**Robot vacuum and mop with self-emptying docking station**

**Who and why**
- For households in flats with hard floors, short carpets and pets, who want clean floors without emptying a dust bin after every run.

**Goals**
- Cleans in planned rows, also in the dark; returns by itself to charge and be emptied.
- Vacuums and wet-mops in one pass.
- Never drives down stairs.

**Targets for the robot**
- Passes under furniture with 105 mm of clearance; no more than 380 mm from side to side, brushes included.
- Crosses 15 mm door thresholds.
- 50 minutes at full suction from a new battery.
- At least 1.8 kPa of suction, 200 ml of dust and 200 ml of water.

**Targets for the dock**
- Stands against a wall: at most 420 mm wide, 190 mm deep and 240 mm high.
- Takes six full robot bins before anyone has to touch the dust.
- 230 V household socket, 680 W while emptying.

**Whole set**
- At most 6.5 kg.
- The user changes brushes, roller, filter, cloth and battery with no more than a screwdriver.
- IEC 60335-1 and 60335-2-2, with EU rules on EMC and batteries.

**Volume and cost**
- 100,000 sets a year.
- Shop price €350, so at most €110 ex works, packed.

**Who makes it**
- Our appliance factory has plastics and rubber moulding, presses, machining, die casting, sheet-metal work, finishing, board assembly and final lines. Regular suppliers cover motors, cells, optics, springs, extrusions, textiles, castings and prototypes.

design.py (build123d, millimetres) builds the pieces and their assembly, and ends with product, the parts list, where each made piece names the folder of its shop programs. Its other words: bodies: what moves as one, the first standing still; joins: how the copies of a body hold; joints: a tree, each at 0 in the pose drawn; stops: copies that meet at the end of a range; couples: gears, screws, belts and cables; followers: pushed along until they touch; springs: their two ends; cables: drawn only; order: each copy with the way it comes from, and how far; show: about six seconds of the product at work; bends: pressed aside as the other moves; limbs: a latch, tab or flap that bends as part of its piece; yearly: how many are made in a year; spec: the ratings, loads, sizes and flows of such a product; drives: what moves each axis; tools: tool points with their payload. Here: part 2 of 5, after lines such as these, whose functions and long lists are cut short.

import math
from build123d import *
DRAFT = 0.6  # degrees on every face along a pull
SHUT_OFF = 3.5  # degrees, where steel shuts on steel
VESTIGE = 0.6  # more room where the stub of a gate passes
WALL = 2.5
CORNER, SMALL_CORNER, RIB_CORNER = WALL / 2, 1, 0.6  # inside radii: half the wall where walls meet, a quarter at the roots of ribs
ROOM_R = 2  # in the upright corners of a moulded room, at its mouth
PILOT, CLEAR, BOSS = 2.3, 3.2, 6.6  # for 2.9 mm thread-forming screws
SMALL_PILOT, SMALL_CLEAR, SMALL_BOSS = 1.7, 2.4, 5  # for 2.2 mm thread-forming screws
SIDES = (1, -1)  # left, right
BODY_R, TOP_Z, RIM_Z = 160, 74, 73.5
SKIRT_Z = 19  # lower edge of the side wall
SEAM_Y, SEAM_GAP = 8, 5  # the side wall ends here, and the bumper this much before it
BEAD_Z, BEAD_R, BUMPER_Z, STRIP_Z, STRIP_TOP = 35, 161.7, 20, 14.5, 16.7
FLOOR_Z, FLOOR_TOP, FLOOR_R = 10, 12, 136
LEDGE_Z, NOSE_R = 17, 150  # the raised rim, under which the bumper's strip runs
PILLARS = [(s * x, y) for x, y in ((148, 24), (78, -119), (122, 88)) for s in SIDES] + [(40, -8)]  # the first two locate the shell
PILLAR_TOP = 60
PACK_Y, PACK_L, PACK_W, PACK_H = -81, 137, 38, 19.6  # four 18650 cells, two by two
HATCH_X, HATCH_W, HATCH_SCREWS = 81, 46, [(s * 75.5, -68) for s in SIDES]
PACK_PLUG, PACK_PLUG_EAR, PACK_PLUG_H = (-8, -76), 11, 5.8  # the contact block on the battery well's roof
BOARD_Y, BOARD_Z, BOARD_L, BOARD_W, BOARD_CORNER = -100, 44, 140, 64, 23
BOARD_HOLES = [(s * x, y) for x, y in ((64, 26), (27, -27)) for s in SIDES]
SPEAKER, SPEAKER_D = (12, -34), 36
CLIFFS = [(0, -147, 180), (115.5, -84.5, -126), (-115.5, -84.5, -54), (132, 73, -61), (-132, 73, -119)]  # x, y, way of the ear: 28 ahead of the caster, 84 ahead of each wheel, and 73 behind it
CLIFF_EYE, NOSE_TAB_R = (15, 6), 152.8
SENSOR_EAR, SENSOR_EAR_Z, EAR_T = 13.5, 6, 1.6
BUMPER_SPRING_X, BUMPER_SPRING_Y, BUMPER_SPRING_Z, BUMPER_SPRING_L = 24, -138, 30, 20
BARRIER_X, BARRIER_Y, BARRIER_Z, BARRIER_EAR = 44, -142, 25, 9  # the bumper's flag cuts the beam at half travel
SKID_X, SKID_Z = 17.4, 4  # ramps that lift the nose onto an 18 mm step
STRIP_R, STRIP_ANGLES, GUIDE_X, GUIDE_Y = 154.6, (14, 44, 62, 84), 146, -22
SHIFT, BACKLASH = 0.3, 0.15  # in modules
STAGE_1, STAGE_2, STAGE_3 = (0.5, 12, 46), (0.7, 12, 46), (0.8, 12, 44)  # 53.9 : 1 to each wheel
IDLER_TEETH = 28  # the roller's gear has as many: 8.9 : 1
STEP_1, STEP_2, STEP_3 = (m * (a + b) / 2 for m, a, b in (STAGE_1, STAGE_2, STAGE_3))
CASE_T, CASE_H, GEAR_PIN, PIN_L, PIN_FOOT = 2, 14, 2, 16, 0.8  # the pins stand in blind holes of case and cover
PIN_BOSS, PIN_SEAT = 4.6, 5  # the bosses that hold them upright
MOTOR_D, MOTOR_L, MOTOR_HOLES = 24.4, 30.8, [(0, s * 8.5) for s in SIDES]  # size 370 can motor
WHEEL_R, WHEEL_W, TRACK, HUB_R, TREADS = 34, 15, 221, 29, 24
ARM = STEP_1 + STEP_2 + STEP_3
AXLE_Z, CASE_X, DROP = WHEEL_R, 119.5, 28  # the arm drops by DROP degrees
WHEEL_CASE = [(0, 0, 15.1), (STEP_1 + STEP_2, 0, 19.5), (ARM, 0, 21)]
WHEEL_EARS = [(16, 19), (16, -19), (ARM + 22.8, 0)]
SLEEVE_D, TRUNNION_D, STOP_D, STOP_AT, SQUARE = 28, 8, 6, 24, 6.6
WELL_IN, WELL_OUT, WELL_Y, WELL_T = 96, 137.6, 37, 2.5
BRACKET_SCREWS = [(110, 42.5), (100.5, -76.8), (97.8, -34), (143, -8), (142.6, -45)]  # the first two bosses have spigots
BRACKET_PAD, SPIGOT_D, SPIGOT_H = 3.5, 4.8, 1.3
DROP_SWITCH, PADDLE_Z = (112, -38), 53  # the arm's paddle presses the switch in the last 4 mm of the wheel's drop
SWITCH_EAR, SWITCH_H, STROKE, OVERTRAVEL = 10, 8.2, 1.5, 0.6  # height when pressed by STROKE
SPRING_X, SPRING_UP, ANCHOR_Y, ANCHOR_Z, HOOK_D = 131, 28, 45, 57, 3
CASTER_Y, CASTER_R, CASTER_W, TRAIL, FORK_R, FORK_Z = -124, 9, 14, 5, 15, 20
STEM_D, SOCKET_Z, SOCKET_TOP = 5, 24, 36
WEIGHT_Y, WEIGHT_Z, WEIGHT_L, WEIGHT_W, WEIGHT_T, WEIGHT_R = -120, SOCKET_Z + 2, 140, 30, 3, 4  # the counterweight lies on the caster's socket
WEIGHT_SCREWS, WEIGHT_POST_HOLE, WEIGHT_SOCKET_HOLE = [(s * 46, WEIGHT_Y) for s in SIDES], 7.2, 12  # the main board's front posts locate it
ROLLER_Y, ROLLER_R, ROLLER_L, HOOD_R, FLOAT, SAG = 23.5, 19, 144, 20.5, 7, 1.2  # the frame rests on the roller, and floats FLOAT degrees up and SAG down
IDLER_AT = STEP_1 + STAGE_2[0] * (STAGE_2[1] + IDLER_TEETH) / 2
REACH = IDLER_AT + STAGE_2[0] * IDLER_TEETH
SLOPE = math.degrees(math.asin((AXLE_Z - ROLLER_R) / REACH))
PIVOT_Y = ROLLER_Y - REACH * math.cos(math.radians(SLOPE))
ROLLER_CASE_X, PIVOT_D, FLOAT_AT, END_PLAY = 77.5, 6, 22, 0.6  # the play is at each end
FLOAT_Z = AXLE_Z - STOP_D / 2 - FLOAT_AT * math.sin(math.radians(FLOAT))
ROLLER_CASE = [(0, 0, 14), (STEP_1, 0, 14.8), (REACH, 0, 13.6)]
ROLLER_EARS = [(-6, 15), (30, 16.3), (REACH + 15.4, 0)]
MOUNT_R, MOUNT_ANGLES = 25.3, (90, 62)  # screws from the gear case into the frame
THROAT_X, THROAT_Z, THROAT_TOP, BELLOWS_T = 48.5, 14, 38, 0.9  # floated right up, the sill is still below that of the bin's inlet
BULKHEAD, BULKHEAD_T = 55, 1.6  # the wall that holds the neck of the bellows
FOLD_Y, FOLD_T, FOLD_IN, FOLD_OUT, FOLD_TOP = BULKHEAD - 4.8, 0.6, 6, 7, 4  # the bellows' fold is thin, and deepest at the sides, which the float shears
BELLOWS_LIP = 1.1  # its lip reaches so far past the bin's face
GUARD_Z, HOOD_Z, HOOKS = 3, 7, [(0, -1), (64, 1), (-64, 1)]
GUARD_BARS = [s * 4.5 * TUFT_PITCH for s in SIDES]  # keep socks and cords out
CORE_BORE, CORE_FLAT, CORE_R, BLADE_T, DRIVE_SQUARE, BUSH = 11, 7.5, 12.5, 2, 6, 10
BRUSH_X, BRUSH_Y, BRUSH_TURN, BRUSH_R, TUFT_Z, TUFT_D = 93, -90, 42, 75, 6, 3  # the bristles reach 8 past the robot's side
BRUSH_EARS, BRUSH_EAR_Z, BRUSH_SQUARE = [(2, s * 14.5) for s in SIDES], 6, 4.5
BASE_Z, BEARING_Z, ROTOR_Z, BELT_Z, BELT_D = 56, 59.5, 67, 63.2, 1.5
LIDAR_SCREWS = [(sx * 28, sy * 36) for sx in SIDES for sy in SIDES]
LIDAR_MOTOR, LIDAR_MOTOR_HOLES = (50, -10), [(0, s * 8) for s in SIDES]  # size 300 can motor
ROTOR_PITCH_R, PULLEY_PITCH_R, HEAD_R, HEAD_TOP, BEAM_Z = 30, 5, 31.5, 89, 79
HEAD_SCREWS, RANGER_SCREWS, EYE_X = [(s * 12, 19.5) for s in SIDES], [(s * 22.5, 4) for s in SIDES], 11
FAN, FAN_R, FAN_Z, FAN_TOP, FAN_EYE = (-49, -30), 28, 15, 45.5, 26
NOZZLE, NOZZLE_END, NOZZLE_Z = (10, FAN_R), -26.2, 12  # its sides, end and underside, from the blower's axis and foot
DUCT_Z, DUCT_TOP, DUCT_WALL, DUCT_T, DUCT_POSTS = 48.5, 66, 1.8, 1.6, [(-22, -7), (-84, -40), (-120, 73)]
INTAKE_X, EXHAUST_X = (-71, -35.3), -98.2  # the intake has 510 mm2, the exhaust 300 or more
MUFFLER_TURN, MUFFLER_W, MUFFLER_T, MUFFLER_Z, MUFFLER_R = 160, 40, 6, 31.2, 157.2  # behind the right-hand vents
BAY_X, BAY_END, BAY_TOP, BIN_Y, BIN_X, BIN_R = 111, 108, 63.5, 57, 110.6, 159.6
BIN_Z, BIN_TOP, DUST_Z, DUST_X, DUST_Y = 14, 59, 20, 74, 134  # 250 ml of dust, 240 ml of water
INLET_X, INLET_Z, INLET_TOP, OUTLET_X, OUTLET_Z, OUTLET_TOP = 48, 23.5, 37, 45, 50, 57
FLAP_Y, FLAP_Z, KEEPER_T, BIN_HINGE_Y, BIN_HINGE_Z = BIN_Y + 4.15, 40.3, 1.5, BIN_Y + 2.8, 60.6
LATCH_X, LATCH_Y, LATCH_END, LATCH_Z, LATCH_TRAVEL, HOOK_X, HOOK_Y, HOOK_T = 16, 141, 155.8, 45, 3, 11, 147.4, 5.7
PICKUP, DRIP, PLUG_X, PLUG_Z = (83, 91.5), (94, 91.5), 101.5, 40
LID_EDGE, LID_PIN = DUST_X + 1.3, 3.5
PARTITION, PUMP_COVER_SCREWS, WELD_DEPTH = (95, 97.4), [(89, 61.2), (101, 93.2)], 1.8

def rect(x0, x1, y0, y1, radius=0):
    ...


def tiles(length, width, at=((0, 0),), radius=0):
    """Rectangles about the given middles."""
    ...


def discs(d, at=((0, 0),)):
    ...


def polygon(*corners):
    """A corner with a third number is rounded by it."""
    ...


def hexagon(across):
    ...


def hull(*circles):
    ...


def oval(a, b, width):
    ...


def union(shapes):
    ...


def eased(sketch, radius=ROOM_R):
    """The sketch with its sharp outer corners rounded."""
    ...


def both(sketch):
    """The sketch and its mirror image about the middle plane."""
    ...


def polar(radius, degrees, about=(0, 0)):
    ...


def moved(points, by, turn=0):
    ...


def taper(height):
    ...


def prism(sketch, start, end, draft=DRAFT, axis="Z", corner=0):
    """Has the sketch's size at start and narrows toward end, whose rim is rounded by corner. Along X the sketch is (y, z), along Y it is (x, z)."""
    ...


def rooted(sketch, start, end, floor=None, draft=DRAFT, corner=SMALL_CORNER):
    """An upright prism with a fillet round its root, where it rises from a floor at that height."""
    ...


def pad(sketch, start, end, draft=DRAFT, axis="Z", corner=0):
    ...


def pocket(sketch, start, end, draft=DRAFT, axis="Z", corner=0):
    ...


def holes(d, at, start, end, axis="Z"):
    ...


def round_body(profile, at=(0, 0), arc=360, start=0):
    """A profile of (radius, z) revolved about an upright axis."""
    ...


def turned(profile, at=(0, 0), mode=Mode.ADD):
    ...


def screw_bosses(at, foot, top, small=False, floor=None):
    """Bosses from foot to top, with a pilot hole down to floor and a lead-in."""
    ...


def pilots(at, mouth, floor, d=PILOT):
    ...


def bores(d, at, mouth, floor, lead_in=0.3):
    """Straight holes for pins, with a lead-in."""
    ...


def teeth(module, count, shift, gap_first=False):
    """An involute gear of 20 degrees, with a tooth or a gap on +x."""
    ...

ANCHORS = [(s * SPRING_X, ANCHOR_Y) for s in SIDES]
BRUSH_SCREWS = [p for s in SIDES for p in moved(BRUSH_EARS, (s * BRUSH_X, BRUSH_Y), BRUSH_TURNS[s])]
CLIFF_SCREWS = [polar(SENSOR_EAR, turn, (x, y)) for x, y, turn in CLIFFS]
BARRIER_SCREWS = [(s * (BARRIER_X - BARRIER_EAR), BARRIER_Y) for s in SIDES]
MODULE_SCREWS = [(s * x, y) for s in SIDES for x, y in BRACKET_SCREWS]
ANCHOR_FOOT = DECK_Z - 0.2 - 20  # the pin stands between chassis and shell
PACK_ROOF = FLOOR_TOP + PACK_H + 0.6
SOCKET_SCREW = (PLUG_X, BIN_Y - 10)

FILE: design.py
PACK_SCREW, PACK_PLUG_TOP = (PACK_PLUG[0] - PACK_PLUG_EAR, PACK_PLUG[1]), PACK_ROOF + 2 + PACK_PLUG_H
FLOAT_Y = PIVOT_Y + FLOAT_AT


def chassis_floors():
    """The height and the plan of the dish and of the rim, short of their openings."""
    wells = rect(-WELL_IN - 1, WELL_IN + 1, -4, BIN_Y) + both(rect(WELL_IN + 1, WELL_OUT + 1, -64, WELL_Y + 1)) + rect(-BAY_X - 1, BAY_X + 1, BIN_Y - 1, 170)
    rim = discs(2 * NOSE_R - 1) + (discs(2 * BODY_R - 5) & rect(-170, 170, SEAM_Y, 170)) - discs(2 * FLOOR_R + 4)
    return [(FLOOR_TOP, discs(2 * FLOOR_R) - wells), (SKIRT_Z, rim - wells)]


def standing(sketch, foot, top, draft=DRAFT, corner=SMALL_CORNER):
    """A wall or boss of the chassis, with fillets that run out just inside it and inside the dish or the rim."""
    pad(sketch, foot, top, draft)
    for level, plan in chassis_floors():
        if top > level + 2 * corner and (roots := rooted(sketch, foot - 1, level + 2 * corner, level - 0.02, draft, corner) & prism(plan, level - 1, top, 0)):
            add(roots)


def stands(at, top, pilot=PILOT, grip=9):
    """Tall bosses on the chassis' floor, cored from below."""
    standing(discs(pilot + 5.2, at), FLOOR_Z, top, 1.2)
    pocket(discs(pilot + 1.8, at), FLOOR_Z, top - grip, 1.2)
    pilots(at, top, top - grip, pilot)


def battery_well():
    return prism(tiles(PACK_L + 1.6, PACK_W + 1.6, [(0, PACK_Y)], 2), FLOOR_TOP, PACK_ROOF, corner=SMALL_CORNER)


def make_chassis():
    with BuildPart() as chassis:
        # Dished floor with its raised rim
        turned([(0, FLOOR_Z), (BODY_R + 0.2, FLOOR_Z), (BODY_R + 0.2, SKIRT_Z), (FLOOR_R + 1.7, SKIRT_Z), (FLOOR_R - 1.3, FLOOR_TOP), (0, FLOOR_TOP)])
        pocket(rect(-170, 170, -170, SEAM_Y) - discs(2 * NOSE_R) - (discs(2 * NOSE_TAB_R) & rect(-18, 18, -170, 0)), FLOOR_Z, SKIRT_Z, 0)
        add([round_body([(NOSE_R - 2.2, SKIRT_Z), (NOSE_R, SKIRT_Z), (NOSE_R - 0.1, SKIRT_Z + 3), (NOSE_R - 2.1, SKIRT_Z + 3)], arc=40, start=start) for start in (-137, -83)])
        # Battery well, with the seat of its cover
        pad(tiles(2 * HATCH_X + 4, HATCH_W + 4, [(0, PACK_Y)], 4), FLOOR_TOP, FLOOR_TOP + 2, 0)
        well = tiles(PACK_L + 6, PACK_W + 6, [(0, PACK_Y)], 4)
        pad(well, FLOOR_TOP, PACK_ROOF + 2, corner=SMALL_CORNER + 2)
        add(rooted(well, FLOOR_TOP - 1, FLOOR_TOP + 4, FLOOR_TOP + 1.98))
        screw_bosses(HATCH_SCREWS, FLOOR_TOP + 2, FLOOR_TOP + 9, floor=FLOOR_TOP)
        # Caster socket
        caster = [(0, CASTER_Y)]
        standing(discs(2 * FORK_R + 6.8, caster), FLOOR_Z, SOCKET_Z + 2)
        add(rooted(discs(STEM_D + 4.6, caster), SOCKET_Z + 2, SOCKET_TOP))
        # Walls of the wheel wells and of the roller bay
        standing(both(rect(WELL_IN, WELL_IN + WELL_T, -76, BIN_Y - 1) + rect(WELL_OUT, WELL_OUT + WELL_T, -64, WELL_Y + WELL_T) + rect(WELL_IN + 1, WELL_OUT + 1, WELL_Y, WELL_Y + WELL_T)), FLOOR_Z, AXLE_Z)
        pad(both(rect(WELL_IN + 0.5, BAY_X + 1, BIN_Y - 2, BIN_Y)), FLOOR_Z, PLUG_Z - 4)
        # Bulkhead, notched for the neck of the bellows
        pad(rect(-WELL_IN - 1, WELL_IN + 1, BULKHEAD - BULKHEAD_T - 0.3, BULKHEAD + 0.2), FLOOR_Z, INLET_Z - BELLOWS_T)
        pad(both(rect(INLET_X + BELLOWS_T, WELL_IN + 1, BULKHEAD - BULKHEAD_T - 0.16, BULKHEAD + 0.06)), INLET_Z - BELLOWS_T, AXLE_Z)
        # Floor ribs between the battery and the roller bay
        standing(rect(FAN[0] + 18, 74, -4.6, -3) + rect(-WELL_IN - 1, FAN[0] - 18, -4.6, -3) + tiles(1.6, 56, [(x, -32) for x in (PILLARS[-1][0], 66)]), FLOOR_TOP, FLOOR_TOP + 5, corner=RIB_CORNER)
        # Cored pillars to the upper shell
        standing(discs(12, PILLARS), FLOOR_Z, PILLAR_TOP, 1)
        pad(discs(10.2, PILLARS[:2]), PILLAR_TOP, PILLAR_TOP + 3, 1)
        bores(BOSS + 0.25, PILLARS[:2], PILLAR_TOP + 3, PILLAR_TOP, 0.9)
        # Seats of the side-brush drives, cliff sensors, blower and speaker
        brushes = [(s * BRUSH_X, BRUSH_Y) for s in SIDES]
        standing(discs(16.5, brushes), FLOOR_TOP, SKIRT_Z)
        eyes = lambda more: union(Pos(x, y) * Rot(0, 0, turn) * tiles(CLIFF_EYE[0] + more, CLIFF_EYE[1] + more, radius=1 + more / 2) for x, y, turn in CLIFFS)
        pad(eyes(3.6), FLOOR_TOP, SKIRT_Z)
        standing(discs(2 * FAN_R + 4, [FAN]), FLOOR_TOP, FAN_Z + 3, corner=RIB_CORNER)
        pocket(discs(2 * FAN_R + 0.7, [FAN]), FAN_Z + 3, FLOOR_TOP, corner=RIB_CORNER)
        pad(discs(SPEAKER_D + 3.6, [SPEAKER]) - discs(SPEAKER_D + 0.3, [SPEAKER]), FLOOR_TOP, FLOOR_TOP + 3, 0)
        holes(4.5, [SPEAKER, *(polar(r, a, SPEAKER) for r, n in ((6.5, 6), (13, 12)) for a in range(0, 360, 360 // n))], FLOOR_Z, FLOOR_TOP)
        # Cradles of the bumper springs
        x, y = BUMPER_SPRING_X, BUMPER_SPRING_Y
        pad(both(rect(x - 5, x + 5, y, y + 2.2)), FLOOR_TOP, BUMPER_SPRING_Z + 4.5)
        pad(both(rect(x - 5, x + 5, y - 7, y - 5)), FLOOR_TOP, BUMPER_SPRING_Z)
        pad(both(rect(x - 0.9, x + 0.9, y - 6, y + 1)), FLOOR_TOP, BUMPER_SPRING_Z - 3.4)
        holes(6.6, [(s * x, BUMPER_SPRING_Z) for s in SIDES], y - 8, y - 4, "Y")
        # Screw bosses
        board = moved(BOARD_HOLES, (0, BOARD_Y))
        screw_bosses(board[:2], PACK_ROOF + 2, BOARD_Z)
        screw_bosses([PACK_SCREW], PACK_ROOF + 2, PACK_PLUG_TOP - EAR_T, small=True, floor=PACK_ROOF + 0.8)
        stands(board[2:], BOARD_Z)
        stands(WEIGHT_SCREWS, WEIGHT_Z)
        stands(DUCT_POSTS, DUCT_Z)
        (x, y), (x1, y1) = BRACKET_SCREWS[0], SOCKET_SCREW
        pad(both(rect(x - 2.4, x + 2.4, WELL_Y + 1, y - 2)) + rect(WELL_IN + 1, x1 - 2, y1 - 2.4, y1 + 2.4), FLOOR_TOP, AXLE_Z - 1)
        stands(MODULE_SCREWS, AXLE_Z)
        spigots = [(s * x, y) for s in SIDES for x, y in BRACKET_SCREWS[:2]]
        pad(discs(SPIGOT_D, spigots) - discs(CLEAR, spigots), AXLE_Z, AXLE_Z + SPIGOT_H, 6)
        standing(discs(8.8, ANCHORS), FLOOR_Z, ANCHOR_Z, 0.8)
        pad(both(rect(SPRING_X - 3.2, SPRING_X + 3.2, WELL_Y + 1, ANCHOR_Y - 2.8)), FLOOR_TOP, AXLE_Z - 1)
        pocket(discs(4.8, ANCHORS), FLOOR_Z, ANCHOR_FOOT - 2, 0.8)
        pilots(ANCHORS, ANCHOR_Z, ANCHOR_FOOT, HOOK_D + 0.25)
        stands([SOCKET_SCREW], PLUG_Z - 4, SMALL_PILOT, 7)
        screw_bosses(BRUSH_SCREWS + CLIFF_SCREWS, FLOOR_TOP, SKIRT_Z + SENSOR_EAR_Z, small=True, floor=SKIRT_Z - 0.6)
        screw_bosses(BARRIER_SCREWS, LEDGE_Z, BARRIER_Z, small=True, floor=SKIRT_Z - 0.6)
        # The underside: step under the rim, wells and openings
        turned([(FLOOR_R, FLOOR_Z), (FLOOR_R + 3, LEDGE_Z), (BODY_R - 1.5, LEDGE_Z), (BODY_R + 0.5, LEDGE_Z + 1), (170, LEDGE_Z + 1), (170, FLOOR_Z)], mode=Mode.SUBTRACT)
        pocket(tiles(2 * HATCH_X, HATCH_W, [(0, PACK_Y)], 3), FLOOR_Z, FLOOR_TOP, 0)
        add(battery_well(), mode=Mode.SUBTRACT)
        pocket(tiles(11, 3, [PACK_PLUG], 1), PACK_ROOF + 2, PACK_ROOF, 0)
        pocket(discs(2 * FORK_R + 2.4, caster), FLOOR_Z, SOCKET_Z, corner=SMALL_CORNER)
        pocket(discs(STEM_D + 0.44, caster), SOCKET_Z, SOCKET_TOP)
        pocket(discs(8, PILLARS), FLOOR_Z, PILLAR_TOP - 2, 1)
        holes(CLEAR, PILLARS, PILLAR_TOP - 2, PILLAR_TOP)
        pocket(discs(13, brushes) + eyes(0), FLOOR_Z, SKIRT_Z)
        pocket(both(rect(WELL_IN + WELL_T, WELL_OUT, -63, WELL_Y)) - discs(PILOT + 5.2, MODULE_SCREWS), FLOOR_Z, SKIRT_Z, -DRAFT)
        pocket(rect(-WELL_IN, WELL_IN, -0.4, BULKHEAD - BULKHEAD_T - 0.3) + rect(-11, 11, -3, 2) + rect(ROLLER_CASE_X - 2, WELL_IN, -4, 2), FLOOR_Z, FLOOR_TOP, 0)
        # Saddles of the wheel arms and the roller frame, and the notches that limit their swing
        for side in SIDES:
            inner, outer = (side * (WELL_IN - 1), side * (WELL_IN + WELL_T + 1)), (side * (WELL_OUT - 1), side * (WELL_OUT + WELL_T + 1))
            holes(SLEEVE_D + 0.5, [(-ARM, AXLE_Z)], *inner, "X")
            holes(PIVOT_D + 0.4, [(PIVOT_Y, AXLE_Z)], *inner, "X")
            holes(TRUNNION_D + 0.4, [(-ARM, AXLE_Z)], *outer, "X")
            pocket(rect(*outer, STOP_AT - ARM - 6.6, STOP_AT - ARM + 3.8), AXLE_Z, AXLE_Z - STOP_AT * math.sin(math.radians(DROP)) - STOP_D / 2)
        pocket(rect(WELL_IN - 1, WELL_IN + WELL_T + 1, FLOAT_Y - 3.6, FLOAT_Y + 4.2), AXLE_Z, FLOAT_Z - STOP_D / 2 - FLOAT_AT * math.sin(math.radians(SAG)))
        # Bin bay with its walls and rails
        pocket(rect(-BAY_X, BAY_X, BIN_Y, 170), FLOOR_Z, SKIRT_Z, -DRAFT)
        standing(both(rect(BAY_X, BAY_X + 2.6, BIN_Y - 2, BAY_END)), FLOOR_Z, BIN_TOP + 3)
        pad(both(rect(BAY_X - 8, BAY_X + 1, BIN_Y - 1, 104)), FLOOR_Z, FLOOR_TOP, 0)
        # Skids beside the caster
        skid = polygon((-139.5, LEDGE_Z + 0.5), (-139.5, STRIP_Z + 1), (-126.5, SKID_Z, 4), (CASTER_Y + 7, SKID_Z, 4), (-105, FLOOR_Z), (-105, FLOOR_Z + 1), (-134.2, FLOOR_Z + 1), (-137, LEDGE_Z + 0.5))
        add(prism(skid, -30, 30, 0, "X") & prism(both(rect(SKID_X, SKID_X + 2.2, -150, -100)), SKIRT_Z, 0, 1))
        # Pegs that guide the bumper's strip
        pad(discs(4, [(s * GUIDE_X, GUIDE_Y) for s in SIDES]), LEDGE_Z, STRIP_Z - 0.3, 0)
    return chassis.part


def make_battery_cover():
    with BuildPart() as cover:
        pad(tiles(2 * HATCH_X - 0.6, HATCH_W - 0.6, [(0, PACK_Y)], 2.7), FLOOR_Z, FLOOR_TOP, 0)
        pad(tiles(PACK_L - 6, 1.5, [(0, PACK_Y + s * (PACK_W / 2 - 0.3)) for s in SIDES]), FLOOR_TOP, FLOOR_TOP + 4.5)
        holes(CLEAR, HATCH_SCREWS, FLOOR_Z, FLOOR_TOP)
    return cover.part


def make_counterweight():  # keeps the nose on its caster when bin and tank are full
    with BuildPart() as weight:
        pad(tiles(WEIGHT_L, WEIGHT_W, [(0, WEIGHT_Y)], WEIGHT_R), 0, WEIGHT_T, 0)
        holes(WEIGHT_SOCKET_HOLE, [(0, CASTER_Y)], 0, WEIGHT_T)
        holes(WEIGHT_POST_HOLE, moved(BOARD_HOLES[2:], (0, BOARD_Y)), 0, WEIGHT_T)
        holes(CLEAR, WEIGHT_SCREWS, 0, WEIGHT_T)
    return weight.part


# ---------------------------------------------------------------- Gearboxes, greased for life: x runs from the motor to the output, z outward
def case_outline(circles, ears, more=0):
    """A gear case's plan with its screw ears."""
    return hull_of(circles, more) + discs(SMALL_BOSS + 1, ears)


def hull_of(circles, more=0):
    return union(hull((a[0], a[1], a[2] + more), (b[0], b[1], b[2] + more)) for a, b in zip(circles, circles[1:]))


def gear_case(circles, ears, pins, corner):
    """Walls, screw ears, the motor's seat and the holes of the gear pins."""
    pad(case_outline(circles, ears), 0, CASE_H)
    pocket(hull_of(circles, -1.8), CASE_H, CASE_T, corner=corner)
    pilots(ears, CASE_H, CASE_H - 7, SMALL_PILOT)
    pocket(discs(2.2, ears), 0, CASE_H - 8.5)
    holes(6.6, [(0, 0)], 0, CASE_T)
    holes(CLEAR, MOTOR_HOLES, 0, CASE_T)
    pad(discs(PIN_BOSS, pins), CASE_T, PIN_SEAT)
    bores(GEAR_PIN - 0.02, pins, PIN_SEAT, PIN_FOOT)


def gear_cover(circles, ears, pins, output, journal):
    """A plate whose tapered lip finds the case before its funnelled holes meet the gear pins."""
    pad(case_outline(circles, ears), CASE_H, CASE_H + CASE_T, 0)
    pad((hull_of(circles, -1.9) - hull_of(circles, -3.4)) & rect(-20, STEP_1 - 2, -30, 30), CASE_H, CASE_H - 3.6, 4)
    pad(discs(GEAR_PIN + 2.6, pins), CASE_H + CASE_T, PIN_L + 2 * PIN_FOOT + 0.1, 5)
    pad(discs(PIN_BOSS, pins[1:]), CASE_H, CASE_H - VESTIGE, 5)  # thrust collar, which keeps the gate of the gear off the plate
    for pin, face in zip(pins, (CASE_H, CASE_H - VESTIGE)):
        bores(GEAR_PIN + 0.06, [pin], face, PIN_FOOT + PIN_L + 0.1, 0.5)
    pocket(discs(SMALL_CLEAR, ears), CASE_H, CASE_H + CASE_T, 0)
    bores(journal + 0.3, [output], CASE_H, CASE_H + CASE_T)


def trunnion(at, d, foot, top, collar=0):
    way, tip = math.copysign(1, top - foot), d / 2 - taper(abs(top - foot) - collar)
    profile = [(0, foot), *([(d / 2 + 1.5, foot), (d / 2 + 1.5, foot + way * collar)] if collar else []), (d / 2, foot + way * collar), (tip, top - way * 0.4), (tip - 0.4, top), (0, top)]
    turned(profile, at)


WHEEL_PINS, ROLLER_PINS = [(STEP_1, 0), (STEP_1 + STEP_2, 0)], [(STEP_1, 0), (IDLER_AT, 0)]
HUB_Z = TRACK / 2 - WHEEL_W / 2 - CASE_X  # the wheel's inner face
SEAT_Z, JOURNAL_Z = HUB_Z + 4.5, -7  # the output's square lies between these


def wheel_case_body():
    with BuildPart() as case:
        gear_case(WHEEL_CASE, WHEEL_EARS, WHEEL_PINS, SMALL_CORNER)
        # Sleeve round the motor, on which the arm swings
        step, end = WELL_IN + 5.8 - CASE_X, WELL_IN - 1 - CASE_X
        turned([(MOTOR_D / 2 + 0.15, 0), (14.8, 0), (14.8 - taper(-step), step), (SLEEVE_D / 2, step), (SLEEVE_D / 2 - 0.12, end), (MOTOR_D / 2 + 0.42, end)])
        # Bearing of the output, whose boss reaches into the wheel and keeps hair out
        add(rooted(discs(14.6, [(ARM, 0)]), 0, JOURNAL_Z + 0.3))
        pocket(discs(10.4, [(ARM, 0)]), CASE_T, JOURNAL_Z)
        # Lug and peg for the spring
        pad(polygon((-8, 10.5), (15, 12), (14.6, 21), (12.4, SPRING_UP + 3.5, 2), (-3.5, SPRING_UP + 3.5, 3)) - hull_of(WHEEL_CASE, -1) - discs(3.4, WHEEL_EARS), 0, 4, DRAFT)
        trunnion((0, SPRING_UP), HOOK_D + 1, 4, SPRING_X - CASE_X + 4, SPRING_X - CASE_X - 8)
        pocket(discs(HOOK_D, [(0, SPRING_UP)]), 0, 5.5, 1)
        # Paddle, which lies level on the wheel-drop switch when the arm is right down
        pad(Rot(0, 0, DROP) * tiles(8, 2.4, [(DROP_SWITCH[1] + ARM, PADDLE_Z + 1.1 - AXLE_Z)], 0.5), 0, DROP_SWITCH[0] - 3 - CASE_X)
    return case.part


def make_left_wheel_case():
    return wheel_case_body()


def make_right_wheel_case():
    with BuildPart() as case:
        add(wheel_case_body().mirror(Plane.XZ))
    return case.part


def make_wheel_case_cover():
    with BuildPart() as cover:
        gear_cover(WHEEL_CASE, WHEEL_EARS, WHEEL_PINS, (ARM, 0), 7)
        face = CASE_H + CASE_T
        trunnion((0, 0), TRUNNION_D, face, WELL_OUT + 4.4 - CASE_X, WELL_OUT - 0.1 - CASE_X - face)
        trunnion((STOP_AT, 0), STOP_D, face, WELL_OUT + 4.4 - CASE_X)
        pocket(discs(TRUNNION_D - 4) + discs(STOP_D - 3.6, [(STOP_AT, 0)]), CASE_H, face + 4.5, 1)
    return cover.part


def make_motor_pinion():
    with BuildPart() as pinion:
        pad(teeth(STAGE_1[0], STAGE_1[1], SHIFT), 3.2, 7.8, 0)
        holes(1.95, [(0, 0)], 3.2, 7.8)
    return pinion.part


def make_first_gear():
    with BuildPart() as gear:
        pad(teeth(STAGE_1[0], STAGE_1[2], -SHIFT, gap_first=True), 4, 7.4, 0)
        pad(teeth(STAGE_2[0], STAGE_2[1], SHIFT), 7.4, CASE_H - 0.2, 0)
        pocket(discs(18.4), 4, 5.4, 0)
        pad(discs(5.4), 5.4, PIN_SEAT + 0.2, 0)
        bores(GEAR_PIN + 0.12, [(0, 0)], PIN_SEAT + 0.2, CASE_H)
    return gear.part


def make_second_gear():
    with BuildPart() as gear:
        pad(teeth(STAGE_3[0], STAGE_3[1], SHIFT), CASE_T + 0.2, 8.2, 0)
        pad(teeth(STAGE_2[0], STAGE_2[2], -SHIFT, gap_first=True), 8.2, 13, 0)
        pocket(discs(26), 13, 10.2, 0)
        pad(discs(6), 10.2, CASE_H - VESTIGE - 0.2, 1)
        pocket(discs(PIN_BOSS + 0.6), CASE_T + 0.2, PIN_SEAT + 0.2)
        bores(GEAR_PIN + 0.12, [(0, 0)], PIN_SEAT + 0.2, CASE_H)
    return gear.part


SQUARE_GATE = 2.2  # from the axis, each way, on the end of the square


def make_wheel_gear():
    with BuildPart() as gear:
        pad(teeth(STAGE_3[0], STAGE_3[2], -SHIFT, gap_first=True), 2.6, 7.6, 0)
        pocket(discs(28), 7.6, 4.8, 0)
        turned([(0, JOURNAL_Z), (4.7, JOURNAL_Z), (4.95, JOURNAL_Z + 0.3), (5.05, CASE_T + 0.2), (6.5, CASE_T + 0.2), (6.5, 3), (4.6, 4.8), (4.5, CASE_H - 0.2), (3.5, CASE_H - 0.2), (3.5, CASE_H + CASE_T - 0.3), (3.2, CASE_H + CASE_T), (0, CASE_H + CASE_T)])
        pad(tiles(SQUARE, SQUARE, radius=0.6), JOURNAL_Z, SEAT_Z)
        chamfer(gear.faces().sort_by(Axis.Z)[0].edges(), 0.3)
        pocket(discs(4.6), CASE_H + CASE_T, JOURNAL_Z + 2)
        pilots([(0, 0)], SEAT_Z, JOURNAL_Z + 2)
    return gear.part


def make_wheel_hub():
    with BuildPart() as hub:
        # From the wheel's inner face, z = 0: rim, web and a centre dished for the screw
        seat, top = SEAT_Z - HUB_Z, JOURNAL_Z - HUB_Z
        turned([(1.6, seat - 2), (3.4, seat - 2), (3.8, 0), (HUB_R, 0), (HUB_R - taper(WHEEL_W), WHEEL_W), (HUB_R - 2, WHEEL_W), (HUB_R - 2.4, 2, 1), (6.4, 2), (6.2, top), (1.6, top)])
        for turn in range(0, 180, 60):
            pad(Rot(0, 0, turn) * both(rect(5.5, HUB_R - 1.2, -0.7, 0.7)), 2, 9)
        socket = tiles(SQUARE + 0.1, SQUARE + 0.1, radius=0.5)
        pocket(socket, top, seat)
        # Room for the gear's gate, whichever way its square goes in
        add(prism(socket, top, seat - VESTIGE) & prism(discs(2.6, [(sx * SQUARE_GATE, sy * SQUARE_GATE) for sx in SIDES for sy in SIDES]), top, seat - VESTIGE), mode=Mode.SUBTRACT)
    return hub.part


def make_tyre():
    with BuildPart() as tyre:
        half, base = WHEEL_W / 2, WHEEL_R - 2
        turned([(HUB_R, 0), (base - 0.2, 0), (base, half), (base - 0.2, WHEEL_W), (HUB_R - taper(WHEEL_W), WHEEL_W)])
        # Tread bars right across, drafted from the middle; a sill's edge enters the gaps between them
        for edge in (0, WHEEL_W):
            add([prism(polygon((base - 1, -2.7), (WHEEL_R - 0.07, -2.1), (WHEEL_R, 0), (WHEEL_R - 0.07, 2.1), (base - 1, 2.7)), half, edge, 1.5).rotate(Axis.Z, k * 360 / TREADS) for k in range(TREADS)])
    return tyre.part


BRACKET_IN, BRACKET_SLEEVE, BRACKET_OUT = (WELL_IN, WELL_IN + 3.5), (WELL_IN, WELL_IN + 5.5), (WELL_OUT, WELL_OUT + 4.2)  # the inner rail is 3.5 clear of the wheel
ARCHES = [(BRACKET_SLEEVE, -ARM, SLEEVE_D), (BRACKET_IN, PIVOT_Y, PIVOT_D), (BRACKET_OUT, -ARM, TRUNNION_D), (BRACKET_OUT, STOP_AT - ARM, STOP_D - 0.4)]


def arch_bores():
    """Their ends lean, to shut on the other half of the mould."""
    return [prism(discs(d + 0.4, [(y, AXLE_Z)]), x0 - 2, x1 + 2, 0, "X") & prism(rect(x0 - 1.1, x1 + 1.1, -90, 50), AXLE_Z, AXLE_Z + 20, SHUT_OFF) for (x0, x1), y, d in ARCHES]


def wheel_bracket_body():
    """The left bracket, which closes the saddles of the wheel arm and of the roller frame."""
    with BuildPart() as bracket:
        inner, outer, top = BRACKET_IN, BRACKET_OUT, AXLE_Z + 2.5
        plan = rect(*BRACKET_SLEEVE, -ARM - 18, -ARM + 20) + rect(*inner, -ARM, WELL_Y + 3) + rect(*outer, -ARM - 6.6, WELL_Y + 3) + rect(inner[0], outer[1], WELL_Y - 1, WELL_Y + 3)
        pad(plan + discs(7.2, BRACKET_SCREWS) + discs(SMALL_BOSS + 0.3, [DROP_SCREW]), AXLE_Z, top, 0)
        pad(discs(7, BRACKET_SCREWS), top, AXLE_Z + BRACKET_PAD, 0)
        for (x0, x1), y, d in ARCHES:
            add(prism(discs(d + 4.8, [(y, AXLE_Z)]), x0 - 1, x1 + 1, 0, "X") & prism(rect(x0, x1, -90, 50), top, AXLE_Z + 20))
        # Stiffening ribs, the arches' bores, and the boss of the wheel-drop switch
        pad(rect(inner[0], inner[0] + 1.6, PIVOT_Y + 4, WELL_Y + 1.6) + rect(outer[0], outer[0] + 1.6, -ARM - 2, WELL_Y + 1.6) + rect(inner[0] + 1, outer[0] + 1, WELL_Y - 0.4, WELL_Y + 1.6), top, top + 6)
        add(arch_bores(), mode=Mode.SUBTRACT)
        screw_bosses([DROP_SCREW], top, DROP_SWITCH_Z - EAR_T, small=True)
        holes(CLEAR, BRACKET_SCREWS, AXLE_Z, AXLE_Z + BRACKET_PAD)
        # A hole and a slot for the chassis' spigots
        rear, (x, y) = BRACKET_SCREWS[:2]
        pocket(discs(SPIGOT_D + 0.15, [rear]) + oval((x, y - 0.25), (x, y + 0.25), SPIGOT_D + 0.15), AXLE_Z, AXLE_Z + SPIGOT_H + 0.2, 0)
    return bracket.part


DROP_SCREW, DROP_SWITCH_Z = (DROP_SWITCH[0] - SWITCH_EAR, DROP_SWITCH[1]), PADDLE_Z - SWITCH_H  # the screw in the switch's ear


def make_left_wheel_bracket():
    return wheel_bracket_body()


def make_right_wheel_bracket():
    with BuildPart() as bracket:
        add(wheel_bracket_body().mirror(Plane.YZ))
    return bracket.part

# ---------------------------------------------------------------- Caster
def make_caster_fork():
    with BuildPart() as fork:
        turned([(0, FORK_Z), (FORK_R - 1.7, FORK_Z), (FORK_R - 1.6, FORK_Z - 5), (FORK_R, FORK_Z - 5), (FORK_R - 0.2, FORK_Z + 2, 1), (4.8, FORK_Z + 2), (4.6, SOCKET_Z), (0, SOCKET_Z)])
        cheeks = prism(both(rect(CASTER_W / 2 + 0.3, CASTER_W / 2 + 2.7, TRAIL - 4.6, TRAIL + 4.6)), FORK_Z, CASTER_R - 4)
        add(cheeks & prism(discs(8, [(TRAIL, CASTER_R)]) + polygon((TRAIL - 4, CASTER_R), (TRAIL + 4, CASTER_R), (TRAIL + 4.4, FORK_Z), (TRAIL - 4.4, FORK_Z)), -20, 20, 0, "X"))
        holes(2.94, [(TRAIL, CASTER_R)], -12, 12, "X")
        holes(STEM_D - 0.1, [(0, 0)], FORK_Z, SOCKET_Z)
    return fork.part


def make_caster_roller():
    with BuildPart() as roller:
        half = CASTER_W / 2
        with BuildSketch(Plane.XZ):
            with BuildLine():
                ThreePointArc((CASTER_R - 1.5, -half), (CASTER_R, 0), (CASTER_R - 1.5, half))
                Polyline((CASTER_R - 1.5, half), (6.2, half), (5.8, 1), (3.6, 1), (3.3, half), (1.6, half), (1.6, -half), (3.3, -half), (3.6, -1), (5.8, -1), (6.2, -half), (CASTER_R - 1.5, -half))
            make_face()
        revolve()
    return roller.part


STEM_L, STEM_HEAD, STEM_GROOVE, GROOVE_D, GROOVE_W = 19, (8, 1.4), SOCKET_TOP - FORK_Z, 4, 1.6


def make_caster_stem():
    with BuildPart() as stem:
        r, (head_d, head_h) = STEM_D / 2, STEM_HEAD
        turned([(0, -head_h), (head_d / 2, -head_h, 0.3), (head_d / 2, 0), (r, 0), (r, STEM_GROOVE), (GROOVE_D / 2, STEM_GROOVE), (GROOVE_D / 2, STEM_GROOVE + GROOVE_W), (r, STEM_GROOVE + GROOVE_W), (r, STEM_L - 0.4), (r - 0.4, STEM_L), (0, STEM_L)])  # groove for a 4 x 1 O-ring, which springs out over the socket
    return stem.part


# ---------------------------------------------------------------- Roller unit
HOOD_X, HOOD_END, BUSH_X, BUSH_END = (-80, 75), ROLLER_CASE_X - 0.3, -86, -92
MOUNTS = [polar(MOUNT_R, a, (ROLLER_Y, ROLLER_R)) for a in MOUNT_ANGLES]
in_roller_case = lambda points: moved([(y - PIVOT_Y, z - AXLE_Z) for y, z in points], (0, 0), SLOPE)
FRAME_PARTING = ROLLER_R + 2
HOOK_W, CATCH_Z, GATE_X = 16, FRAME_PARTING - 6, -78


def hood_section(radius, lean):
    """Round above the roller's axis, with walls below it that lean by so much."""
    y, z = ROLLER_Y, ROLLER_R
    return (discs(2 * radius, [(y, z)]) & rect(-50, 100, z, 100)) + polygon((y - radius, z), (y - radius + lean, HOOD_Z), (y + radius - lean, HOOD_Z), (y + radius, z))


def throat_core():
    return prism(rect(-THROAT_X, THROAT_X, THROAT_Z, THROAT_TOP, 3), ROLLER_Y + HOOD_R + WALL + 1, ROLLER_Y + 4, DRAFT, "Y")


def make_roller_frame():
    with BuildPart() as frame:
        lean, outer = taper(ROLLER_R - HOOD_Z), HOOD_R + WALL
        split = lambda plan: prism(plan, FRAME_PARTING, 60) + prism(plan, FRAME_PARTING, HOOD_Z)
        # Hood
        add(prism(hood_section(outer, lean), -100, 100, 0, "X") & split(rect(HOOD_X[0] - WALL, HOOD_END, -20, 70)))
        # Pocket of the roller's bush, and the arm to the right-hand pivot
        add(split(rect(BUSH_END - 2, HOOD_X[0] - 1, ROLLER_Y - BUSH / 2 - 2.4, ROLLER_Y + BUSH / 2 + 2.4)) & prism(rect(0, 60, HOOD_Z, ROLLER_R + BUSH / 2 + 2.2), -100, 0, 0, "X"))
        arm = polygon((PIVOT_Y - 5, AXLE_Z), (PIVOT_Y - 4, AXLE_Z + 5), (PIVOT_Y + 5, AXLE_Z + 5), (ROLLER_Y, ROLLER_R + 7), (ROLLER_Y, FRAME_PARTING), (PIVOT_Y + 18, FRAME_PARTING), (PIVOT_Y - 4, AXLE_Z - 5))
        add(prism(arm, -100, -80, 0, "X") & prism(rect(BUSH_END - 2, BUSH_END + 1, -60, 60), FRAME_PARTING, 50))
        pad(discs(PIVOT_D + 2.4, [(PIVOT_Y, AXLE_Z)]), BUSH_END - 1, END_PLAY - WELL_IN, 0, "X")
        pad(discs(PIVOT_D, [(PIVOT_Y, AXLE_Z)]), -WELL_IN + 1, -WELL_IN - 3.6, 0, "X")
        # Bosses for the gear case, and catches for the guard's hooks
        for y, z in MOUNTS:
            pad(discs(SMALL_BOSS, [(y, z)]) + polygon((y - 2.5, z), (y + 2.5, z), (y + 2.6, z - 6), (y - 2.6, z - 6)), HOOD_END - 7, ROLLER_CASE_X, 0, "X")
        holes(SMALL_PILOT, MOUNTS, HOOD_END - 7, ROLLER_CASE_X, "X")
        pad(union(tiles(HOOK_W, 2, [(x, ROLLER_Y + way * outer)]) for x, way in HOOKS), CATCH_Z - 2, CATCH_Z, 0)
        pad(tiles(7, 2, [(GATE_X, ROLLER_Y + outer)]), FRAME_PARTING, FRAME_PARTING + 2, 0)  # tab for the gate
        # The room of the roller, the throat, and the notches in which its ends lie
        room = (prism(hood_section(HOOD_R, -lean), -100, 100, 0, "X") & prism(rect(*HOOD_X, -20, 70), HOOD_Z, 60)).solid()
        ends = [edge for edge in room.edges() if abs(edge.center().X) > ROLLER_L / 2 and edge.center().Z > HOOD_Z + 1]
        add(room.fillet(CORNER, ends), mode=Mode.SUBTRACT)
        add(throat_core(), mode=Mode.SUBTRACT)
        pocket(rect(BUSH_END, HOOD_X[0] + 1, ROLLER_Y - BUSH / 2 - 0.25, ROLLER_Y + BUSH / 2 + 0.25), HOOD_Z, ROLLER_R + BUSH / 2 + 0.1)
        pocket(hood_section(6.5, -lean), HOOD_X[1] - 1, ROLLER_CASE_X, 0, "X")
    return frame.part


def bellows_body(web=0, wall=0):
    """The passage from the hood to the bin, or with the fold's web and the neck's wall its outside: one fold, a neck, and a flared lip. A row is y, half the width, sill, top and thickness."""
    shift, neck_end, lip_end = 0.9 * web, BULKHEAD + 0.8 - 0.7 * wall, BIN_Y + BELLOWS_LIP
    flare = lip_end - neck_end  # at 45 degrees
    throat, fold, neck = (THROAT_X - FOLD_IN, THROAT_Z, THROAT_TOP, web), (THROAT_X + FOLD_OUT, THROAT_Z, THROAT_TOP + FOLD_TOP, web), (INLET_X, INLET_Z, INLET_TOP, wall)
    rows = [(ROLLER_Y + 4, *throat), (FOLD_Y - 1.6 - shift, *throat), (FOLD_Y - 0.3 - shift, *fold), (FOLD_Y + 0.3 + shift, *fold), (FOLD_Y + 2.3 + shift, *neck),
            (neck_end, *neck), (lip_end, INLET_X + flare, INLET_Z - flare, INLET_TOP + flare, wall)]
    return Solid.make_loft([(Plane.XZ.offset(-y) * rect(-x - t, x + t, low - t, high + t, 3 + t)).wire() for y, x, low, high, t in rows], ruled=True)


def hood_skin(more=0):
    return prism(hood_section(HOOD_R + WALL + more, taper(ROLLER_R - HOOD_Z)), -100, 100, 0, "X")


def make_bellows():  # soft TPU of 35 Shore A, which rolls as the roller frame floats; its saddle is bonded round the throat, and its lip lies on the bin
    with BuildPart() as bellows:
        add(hood_skin(BELLOWS_T) & prism(rect(-THROAT_X - 5.5, THROAT_X + 5.5, ROLLER_Y + 7.5, BULKHEAD), THROAT_Z - 4, 60, 0))
        add(bellows_body(FOLD_T, BELLOWS_T))
        add([hood_skin(), bellows_body()], mode=Mode.SUBTRACT)
    return bellows.part


def make_roller_guard():
    with BuildPart() as guard:
        outer, top = HOOD_R + WALL, GUARD_Z + 2
        lugs = union(tiles(HOOK_W + 4, 7, [(x, ROLLER_Y + way * (outer - 0.9))], 1) for x, way in HOOKS)
        pad(tiles(HOOD_END - HOOD_X[0] + WALL, 2 * outer, [((HOOD_END + HOOD_X[0] - WALL) / 2, ROLLER_Y)], 1) + tiles(20, BUSH + 4, [(BUSH_END + 8, ROLLER_Y)], 1) + lugs, GUARD_Z, top, 0)
        pad(rect(HOOD_X[0] - WALL, HOOD_END, ROLLER_Y - outer + 0.6, ROLLER_Y + outer - 0.6) - rect(HOOD_X[0], HOOD_X[1], ROLLER_Y - HOOD_R + 0.2, ROLLER_Y + HOOD_R - 0.2) + lugs, top, HOOD_Z, 0)
        pocket(tiles(ROLLER_L + 2, 29, [(0, ROLLER_Y)], 3) - tiles(3, 40, [(x, ROLLER_Y) for x in GUARD_BARS]), GUARD_Z, top, 0)
        # Lips inside the hood, which take the knock of a threshold off the hooks, in both directions
        pad(union(rect(-THROAT_X, THROAT_X, ROLLER_Y + way * (HOOD_R - 1.8), ROLLER_Y + way * (HOOD_R - 0.1)) for way in SIDES), top, HOOD_Z + 2)
        # Posts that keep the roller's bush up and in
        pad(tiles(2, BUSH - 2, [(BUSH_X + 4, ROLLER_Y)]), top, ROLLER_R - BUSH / 2 - 0.1)
        pad(tiles(2.4, BUSH - 1, [(BUSH_X - 1.3, ROLLER_Y)]), top, ROLLER_R + 3)
        # Snap hooks, each over a window for the mould; they catch by 0.8, and their 45 degree ramps let go at a pull of 8 N each
        for x, way in HOOKS:
            y = lambda out: ROLLER_Y + way * (outer + out)
            pocket(rect(x - HOOK_W / 2 - 0.5, x + HOOK_W / 2 + 0.5, y(-1.4), y(1.3)), GUARD_Z, HOOD_Z)
            hook = polygon((y(1.28), top), (y(2.5), top), (y(2.3), CATCH_Z + 4), (y(1.5), CATCH_Z + 4), (y(0.2), CATCH_Z + 1.4), (y(0.2), CATCH_Z + 0.85), (y(1.1), CATCH_Z - 0.05))
            add(prism(hook, -100, 100, 0, "X") & prism(tiles(HOOK_W, 100, [(x, ROLLER_Y)]), top, CATCH_Z + 5, SHUT_OFF))
    return guard.part


def make_scraper_lip():
    with BuildPart() as lip:
        pad(tiles(ROLLER_L, 5, radius=1), 0, 2, 0)
    return lip.part


def make_roller_case():
    with BuildPart() as case:
        lugs = in_roller_case(MOUNTS)
        pad(union(hull((REACH, 0, 12), (*lug, 3.4)) for lug in lugs), 0, CASE_T, 0)
        gear_case(ROLLER_CASE, ROLLER_EARS, ROLLER_PINS, 0.75)
        pocket(discs(24.4, ROLLER_PINS[:1]) - discs(8, ROLLER_PINS[:1]), PIN_SEAT, 3.5, 0)  # room for the first gear beside the idler's boss
        pocket(discs(SMALL_CLEAR, lugs) + discs(12.3, [(REACH, 0)]), 0, CASE_T, 0)
    return case.part


def make_roller_case_cover():
    with BuildPart() as cover:
        gear_cover(ROLLER_CASE, ROLLER_EARS, ROLLER_PINS, (REACH, 0), 5)
        face, (peg,) = CASE_H + CASE_T, in_roller_case([(FLOAT_Y, FLOAT_Z)])
        trunnion((0, 0), PIVOT_D, face, WELL_IN + 3.6 - ROLLER_CASE_X, WELL_IN - END_PLAY - ROLLER_CASE_X - face)
        trunnion(peg, STOP_D, face, WELL_IN + 3.6 - ROLLER_CASE_X)
        pocket(discs(2.6, [(0, 0), peg]), CASE_H, face + 4, 1)
    return cover.part


def make_idler():
    with BuildPart() as gear:
        pad(teeth(STAGE_2[0], IDLER_TEETH, -SHIFT, gap_first=True), 8.2, 13, 0)
        pocket(discs(14), 13, 10.2, 0)
        pad(discs(5.4), 10.2, CASE_H - VESTIGE - 0.2, 1)
        pad(discs(3.9), 8.2, PIN_SEAT + 0.2)
        bores(GEAR_PIN + 0.12, [(0, 0)], PIN_SEAT + 0.2, CASE_H)
    return gear.part


def make_roller_gear():
    with BuildPart() as gear:
        pad(teeth(STAGE_2[0], IDLER_TEETH, SHIFT), 8.2, 13, 0)
        pocket(discs(15), 13, 10.4, 0)
        turned([(0, -2), (5.7, -2), (5.97, -1.7), (6, CASE_T + 0.2), (6.7, CASE_T + 0.2), (6.8, 8.2), (4, 10.4), (3.9, CASE_H - 0.2), (2.5, CASE_H - 0.2), (2.5, CASE_H + CASE_T - 0.3), (2.2, CASE_H + CASE_T), (0, CASE_H + CASE_T)])
        pocket(Rot(0, 0, SLOPE) * tiles(DRIVE_SQUARE + 0.1, DRIVE_SQUARE + 0.1, radius=0.3), -2, 8.2)
        pocket(discs(3), 8.2, 13.5)
    return gear.part


def core_section():
    """A hexagonal tube with a channel on each flat."""
    half, fin = BLADE_T / 2 + 0.05, 1.4
    channel = [(CORE_FLAT, -half - fin), (CORE_R, -half - fin), (CORE_R, -half), (CORE_FLAT, -half), (CORE_FLAT, half), (CORE_R, half), (CORE_R, half + fin), (CORE_FLAT, half + fin), polar(CORE_FLAT / math.cos(math.pi / 6), 30)]
    return [p for turn in range(0, 360, 60) for p in moved(channel, (0, 0), turn)], [polar(CORE_BORE / 2 / math.cos(math.pi / 6), turn) for turn in range(30, 390, 60)]


def make_roller_core():
    with BuildPart() as core:
        outline, bore = core_section()
        pad(polygon(*outline) - polygon(*bore), -ROLLER_L / 2, ROLLER_L / 2, 0)
    return core.part


BLADE_W = ROLLER_R - CORE_FLAT


def make_roller_blade():
    with BuildPart() as blade:
        pad(rect(-ROLLER_L / 2, ROLLER_L / 2, 0, BLADE_W, 0.5) - tiles(6, 12, [(x, BLADE_W) for x in GUARD_BARS], 1), -BLADE_T / 2, BLADE_T / 2, 0)
    return blade.part


def roller_cap():
    """A disc on z = 0 with a hollow spigot that presses into the core."""
    pad(discs(2 * CORE_R + 2), 0, 2, 0)
    pad(hexagon(CORE_BORE + 0.1), 0, -8)
    pocket(discs(CORE_BORE - 3.4), -8, 0, 1)


def make_drive_cap():
    with BuildPart() as cap:
        roller_cap()
        pad(tiles(DRIVE_SQUARE, DRIVE_SQUARE, radius=0.4), 2, 8.3)
        chamfer(cap.faces().sort_by(Axis.Z)[-1].edges(), 0.3)
        pocket(discs(2.8), 0, 6.5, 1)
    return cap.part


def make_idle_cap():
    with BuildPart() as cap:
        roller_cap()
        trunnion((0, 0), 4, 2, 11)
    return cap.part


def make_roller_bush():
    with BuildPart() as bush:
        length = -BUSH_X - ROLLER_L / 2 - 2.3
        pad(tiles(BUSH, BUSH, radius=1), 0, length)
        pocket(discs(4.4), 0, length - 2)
    return bush.part


# ---------------------------------------------------------------- Side brush
TUFT_SEAT = (4.6, 12)  # from the axis


def make_brush_hub():
    with BuildPart() as hub:
        shield = TUFT_Z + 1.4
        turned([(1.3, 9), (2.5, 9), (2.7, TUFT_Z - 2.6), (4.2, TUFT_Z - 2.6), (4.4, shield), (11, shield), (11, shield + 1.2), (4.7, shield + 2), (4.5, SKIRT_Z - 2), (1.3, SKIRT_Z - 2)])
        pocket(tiles(BRUSH_SQUARE + 0.2, BRUSH_SQUARE + 0.2, radius=0.4), SKIRT_Z - 2, 11)
        socket = discs(5.2, [(0, TUFT_Z)]) + polygon((-2.6, TUFT_Z), (2.6, TUFT_Z), (2.7, shield + 1), (-2.7, shield + 1))
        for axis in "XY":
            pad(socket, 3.6, TUFT_SEAT[1], 0, axis)
            holes(TUFT_D + 0.1, [(0, TUFT_Z)], *TUFT_SEAT, axis)
    return hub.part


# ---------------------------------------------------------------- Lidar, about its axis
def make_lidar_base():
    with BuildPart() as base:
        top = BASE_Z + 2
        pad(tiles(65, 81, radius=4.5) + hull((0, 0, 30), (*LIDAR_MOTOR, 14)), BASE_Z, top, 0)
        turned([(7.5, BASE_Z), (11.7, BASE_Z), (11.6, BEARING_Z), (9.95, BEARING_Z), (9.88, BEARING_Z + 6.5), (9.5, BEARING_Z + 6.9), (7.6, BEARING_Z + 6.9)])  # bearing 6804 is bonded on this seat
        pocket(discs(15, [(0, 0)]) + discs(6.4, [LIDAR_MOTOR]) + discs(2.2, moved(LIDAR_MOTOR_HOLES, LIDAR_MOTOR)) + discs(SMALL_CLEAR, LIDAR_SCREWS), BASE_Z, top, 0)
    return base.part


def make_lidar_rotor():
    with BuildPart() as rotor:
        rim, deck, stop = ROTOR_PITCH_R - BELT_D / 2, ROTOR_Z + 2, BEARING_Z + 7
        turned([(7.5, deck), (7.5, ROTOR_Z + 0.4), (14.5, ROTOR_Z + 0.4), (14.6, stop), (16.05, stop), (16.12, BEARING_Z + 0.4), (16.4, BEARING_Z), (17.8, BEARING_Z), (18, ROTOR_Z, SMALL_CORNER), (rim - 1.9, ROTOR_Z, SMALL_CORNER),
                (rim - 1.7, BELT_Z - 2.2), (HEAD_R, BELT_Z - 2.2), (HEAD_R, BELT_Z - 1.2), (rim + 0.03, BELT_Z - 0.8, BELT_D / 2), (rim - 0.07, deck, SMALL_CORNER + 1.8)])  # bearing 6804 is bonded in this seat
        holes(SMALL_CLEAR, HEAD_SCREWS, ROTOR_Z, deck)
        screw_bosses(RANGER_SCREWS, deck, deck + 4.4, small=True, floor=ROTOR_Z)
    return rotor.part


def eye_pins():
    return prism(discs(9, [(s * EYE_X, BEAM_Z) for s in SIDES]), -HEAD_R - 1, -HEAD_R + 8, 2, "Y")


def make_lidar_head():
    with BuildPart() as head:
        turned([(0, HEAD_TOP), (HEAD_R - 0.3, HEAD_TOP, 1.5), (HEAD_R, BELT_Z + 1.2), (HEAD_R - 2, BELT_Z + 1.2), (HEAD_R - 2.3, HEAD_TOP - 1.8, SMALL_CORNER), (0, HEAD_TOP - 1.8)])
        screw_bosses(HEAD_SCREWS, HEAD_TOP - 1.8, ROTOR_Z + 2, small=True, floor=ROTOR_Z + 14)
        add(eye_pins(), mode=Mode.SUBTRACT)
    return head.part


def make_motor_pulley():
    with BuildPart() as pulley:
        root = PULLEY_PITCH_R - BELT_D / 2
        turned([(0.975, -2.6), (6, -2.6), (6, -1.6), (root, -0.7), (root, 0.7), (6, 1.6), (6, 2.6), (0.975, 2.6)])
    return pulley.part


# ---------------------------------------------------------------- Duct from the bin to the blower, and on to the vents
DUCT_FLOOR, DUCT_RIM = DUCT_Z + DUCT_T, DUCT_TOP - DUCT_T
RISER_FACE = FAN[0] - FAN_R - 0.3
NOZZLE_MIDDLE, NOZZLE_SIZE = (FAN[1] + sum(NOZZLE) / 2, (FAN_Z + NOZZLE_Z + FAN_TOP) / 2), (NOZZLE[1] - NOZZLE[0], FAN_TOP - FAN_Z - NOZZLE_Z)


def intake_plan():
    (x0, x1), front, mouth = INTAKE_X, FAN[1] - 14.5, OUTLET_X + 0.2
    return polygon((x0, front, 10), (x1, front, 10), (x1, 2.5, 4), (mouth, 25.5, 10), (mouth, BIN_Y), (-mouth, BIN_Y), (-mouth, 44), (x0, 31, 10))


def exhaust_rooms():
    """Each plan with its floor: the riser at the blower's nozzle, the channel beside the wheel, the neck behind it, and the outlet round the spring's anchor."""
    inner, riser, front, back, anchor = INTAKE_X[0] - DUCT_WALL, RISER_FACE - DUCT_WALL, FAN[1] - 3.7, BULKHEAD - 2.3, -SPRING_X + 6.8
    (a, b, c, d) = moved([(x, s * MUFFLER_W / 2) for x, s in ((149, 1), (162, 1), (162, -1), (149, -1))], (0, 0), MUFFLER_TURN)
    outlet = polygon((-BAY_X - 5.2, WELL_Y + 5.4), (a[0] + 2.6, WELL_Y + 5.4), a, b, c, d, (-BAY_X - 5.2, 61, ROOM_R)) - oval((-SPRING_X, ANCHOR_Y), (-SPRING_X, 0), 13.6)
    return [(rect(riser - 9, riser, front, FAN[1] + FAN_R - 1.3), FAN_Z + NOZZLE_Z),
            (polygon((inner, front, 3), (inner, 36, 10), (-90, back), (EXHAUST_X, back), (EXHAUST_X, -20), (riser - 9, front)), DUCT_FLOOR),
            (rect(anchor, -90, WELL_Y - 0.7, back), AXLE_Z + 10.6),
            (outlet, MUFFLER_Z)]


def walled(plan):
    """A passage with its walls, which end at the bin's gasket and at the shell."""
    return offset(plan, DUCT_WALL, mode=Mode.PRIVATE) & (discs(2 * MUFFLER_R - 1.2) - rect(-BAY_X, BAY_X, BULKHEAD, 170))


def duct_plans():
    """The plan of all the passages, and that of the walls round them."""
    air = [intake_plan(), union(plan for plan, _ in exhaust_rooms())]
    return air, union(map(walled, air))


def nozzle_window():
    return prism(tiles(NOZZLE_SIZE[0] - 3, NOZZLE_SIZE[1] - 3, [NOZZLE_MIDDLE], 1), RISER_FACE + 1, RISER_FACE - 3, 0, "X")


def make_fan_duct():
    with BuildPart() as duct:
        air, outline = duct_plans()
        pad(outline, DUCT_Z, DUCT_RIM)
        for plan, floor in exhaust_rooms():
            if floor < DUCT_Z:
                pad(walled(plan), DUCT_Z, floor - DUCT_T)
        # Screw ears, the rib beside the nozzle, and the bar that closes the bulkhead over the bellows
        pad(union(oval(post, (post[0] + x, post[1] + y), 8) for post, (x, y) in zip(DUCT_POSTS, ((-14, 0), (0, 6), (-3, -9)))), DUCT_Z, DUCT_FLOOR, 0)
        pad(tiles(12, 1.4, [(FAN[0] - 16, FAN[1] + FAN_R + 1)]), DUCT_Z, FAN_TOP - 4)
        bar = rect(-OUTLET_X - 2, OUTLET_X + 2, BULKHEAD - BULKHEAD_T, BULKHEAD)
        add(rooted(bar, DUCT_Z, INLET_TOP + BELLOWS_T, corner=DUCT_T / 2) & prism(rect(-OUTLET_X - 2, OUTLET_X + 2, 0, BULKHEAD), DUCT_Z, INLET_TOP, 0))
        # Passages
        for plan in air:
            pocket(plan, DUCT_RIM, DUCT_FLOOR, corner=DUCT_WALL / 2)
        for plan, floor in exhaust_rooms():
            if floor < DUCT_Z:
                add(prism(plan, DUCT_RIM, floor, corner=DUCT_WALL / 2) & prism(tiles(400, 400), DUCT_FLOOR + DUCT_WALL, 0, 0), mode=Mode.SUBTRACT)
        add(nozzle_window(), mode=Mode.SUBTRACT)
        pocket(discs(FAN_EYE, [FAN]) + discs(CLEAR, DUCT_POSTS), DUCT_Z, DUCT_FLOOR, 0)
    return duct.part


def make_fan_duct_lid():
    with BuildPart() as lid:
        air, outline = duct_plans()
        pad(outline, DUCT_RIM, DUCT_TOP, 0)
        # Welding tongues, and the apron that closes the mouth above the bin's outlet
        for plan in air:
            pad((offset(plan, -0.1, mode=Mode.PRIVATE) - offset(plan, -1.2, mode=Mode.PRIVATE)) & rect(-BAY_X, 100, -100, BULKHEAD - 10), DUCT_RIM, DUCT_RIM - 1, 0)
        pad(rect(-OUTLET_X - 0.15, OUTLET_X + 0.15, BULKHEAD - DUCT_WALL, BULKHEAD), DUCT_RIM, OUTLET_TOP - 0.6)
    return lid.part


def make_nozzle_gasket():
    with BuildPart() as gasket:
        width, height = NOZZLE_SIZE
        pad(tiles(width + 2, height + 2, radius=2) - tiles(width - 3.4, height - 3.4, radius=1), 0, 3, 0)
    return gasket.part


def make_muffler():  # open-cell foam, which lies against the shell
    with BuildPart() as foam:
        pad(tiles(MUFFLER_W, DUCT_RIM - MUFFLER_Z, radius=1), 0, MUFFLER_T, 0)
    return foam.part


def make_fan_cushion():  # one under the blower and one, as a seal, above it
    with BuildPart() as ring:
        pad(discs(40) - discs(FAN_EYE), 0, 4, 0)
    return ring.part


# ---------------------------------------------------------------- Bin with its tank
def bin_plan(inset=0):
    return rect(inset - BIN_X, BIN_X - inset, BIN_Y + inset, 170) & discs(2 * (BIN_R - inset))


def dust_plan(more=0):
    x, front, back = DUST_X + more, BIN_Y + WALL - more, DUST_Y + more
    return polygon((-x, front), (x, front), (x, back, 20 + more), (-x, back, 20 + more))


def tank_plan(inset=0):
    """The water wells round the dust chamber, less the latch's pocket, the pump bay and the seat of the lid's pin."""
    latch, pump = rect(-LATCH_X - 2.2 - inset, LATCH_X + 2.2 + inset, LATCH_Y - 2 - inset, 170), rect(0, BIN_X, 0, PARTITION[1] + inset)
    return eased(bin_plan(WALL + inset) - dust_plan(2.4 + inset) - latch - pump - rect(-LID_EDGE - LID_PIN - 1.2 - inset, 0, 0, BIN_HINGE_Y + 2.7 + inset), ROOM_R - inset)


def drip_pipe():
    """It passes through the sump, and on through the tank's floor."""
    return prism(discs(5, [DRIP]), DUST_Z - 2, FLOOR_TOP)


def bin_front_pins():
    ports = rect(-INLET_X, INLET_X, INLET_Z, INLET_TOP, 2) + rect(-OUTLET_X, OUTLET_X, OUTLET_Z, OUTLET_TOP - 0.6, 2) + tiles(10, 5, [(PLUG_X, PLUG_Z)])
    return prism(ports, BIN_Y - 1, BIN_Y + 3.4, 0, "Y")
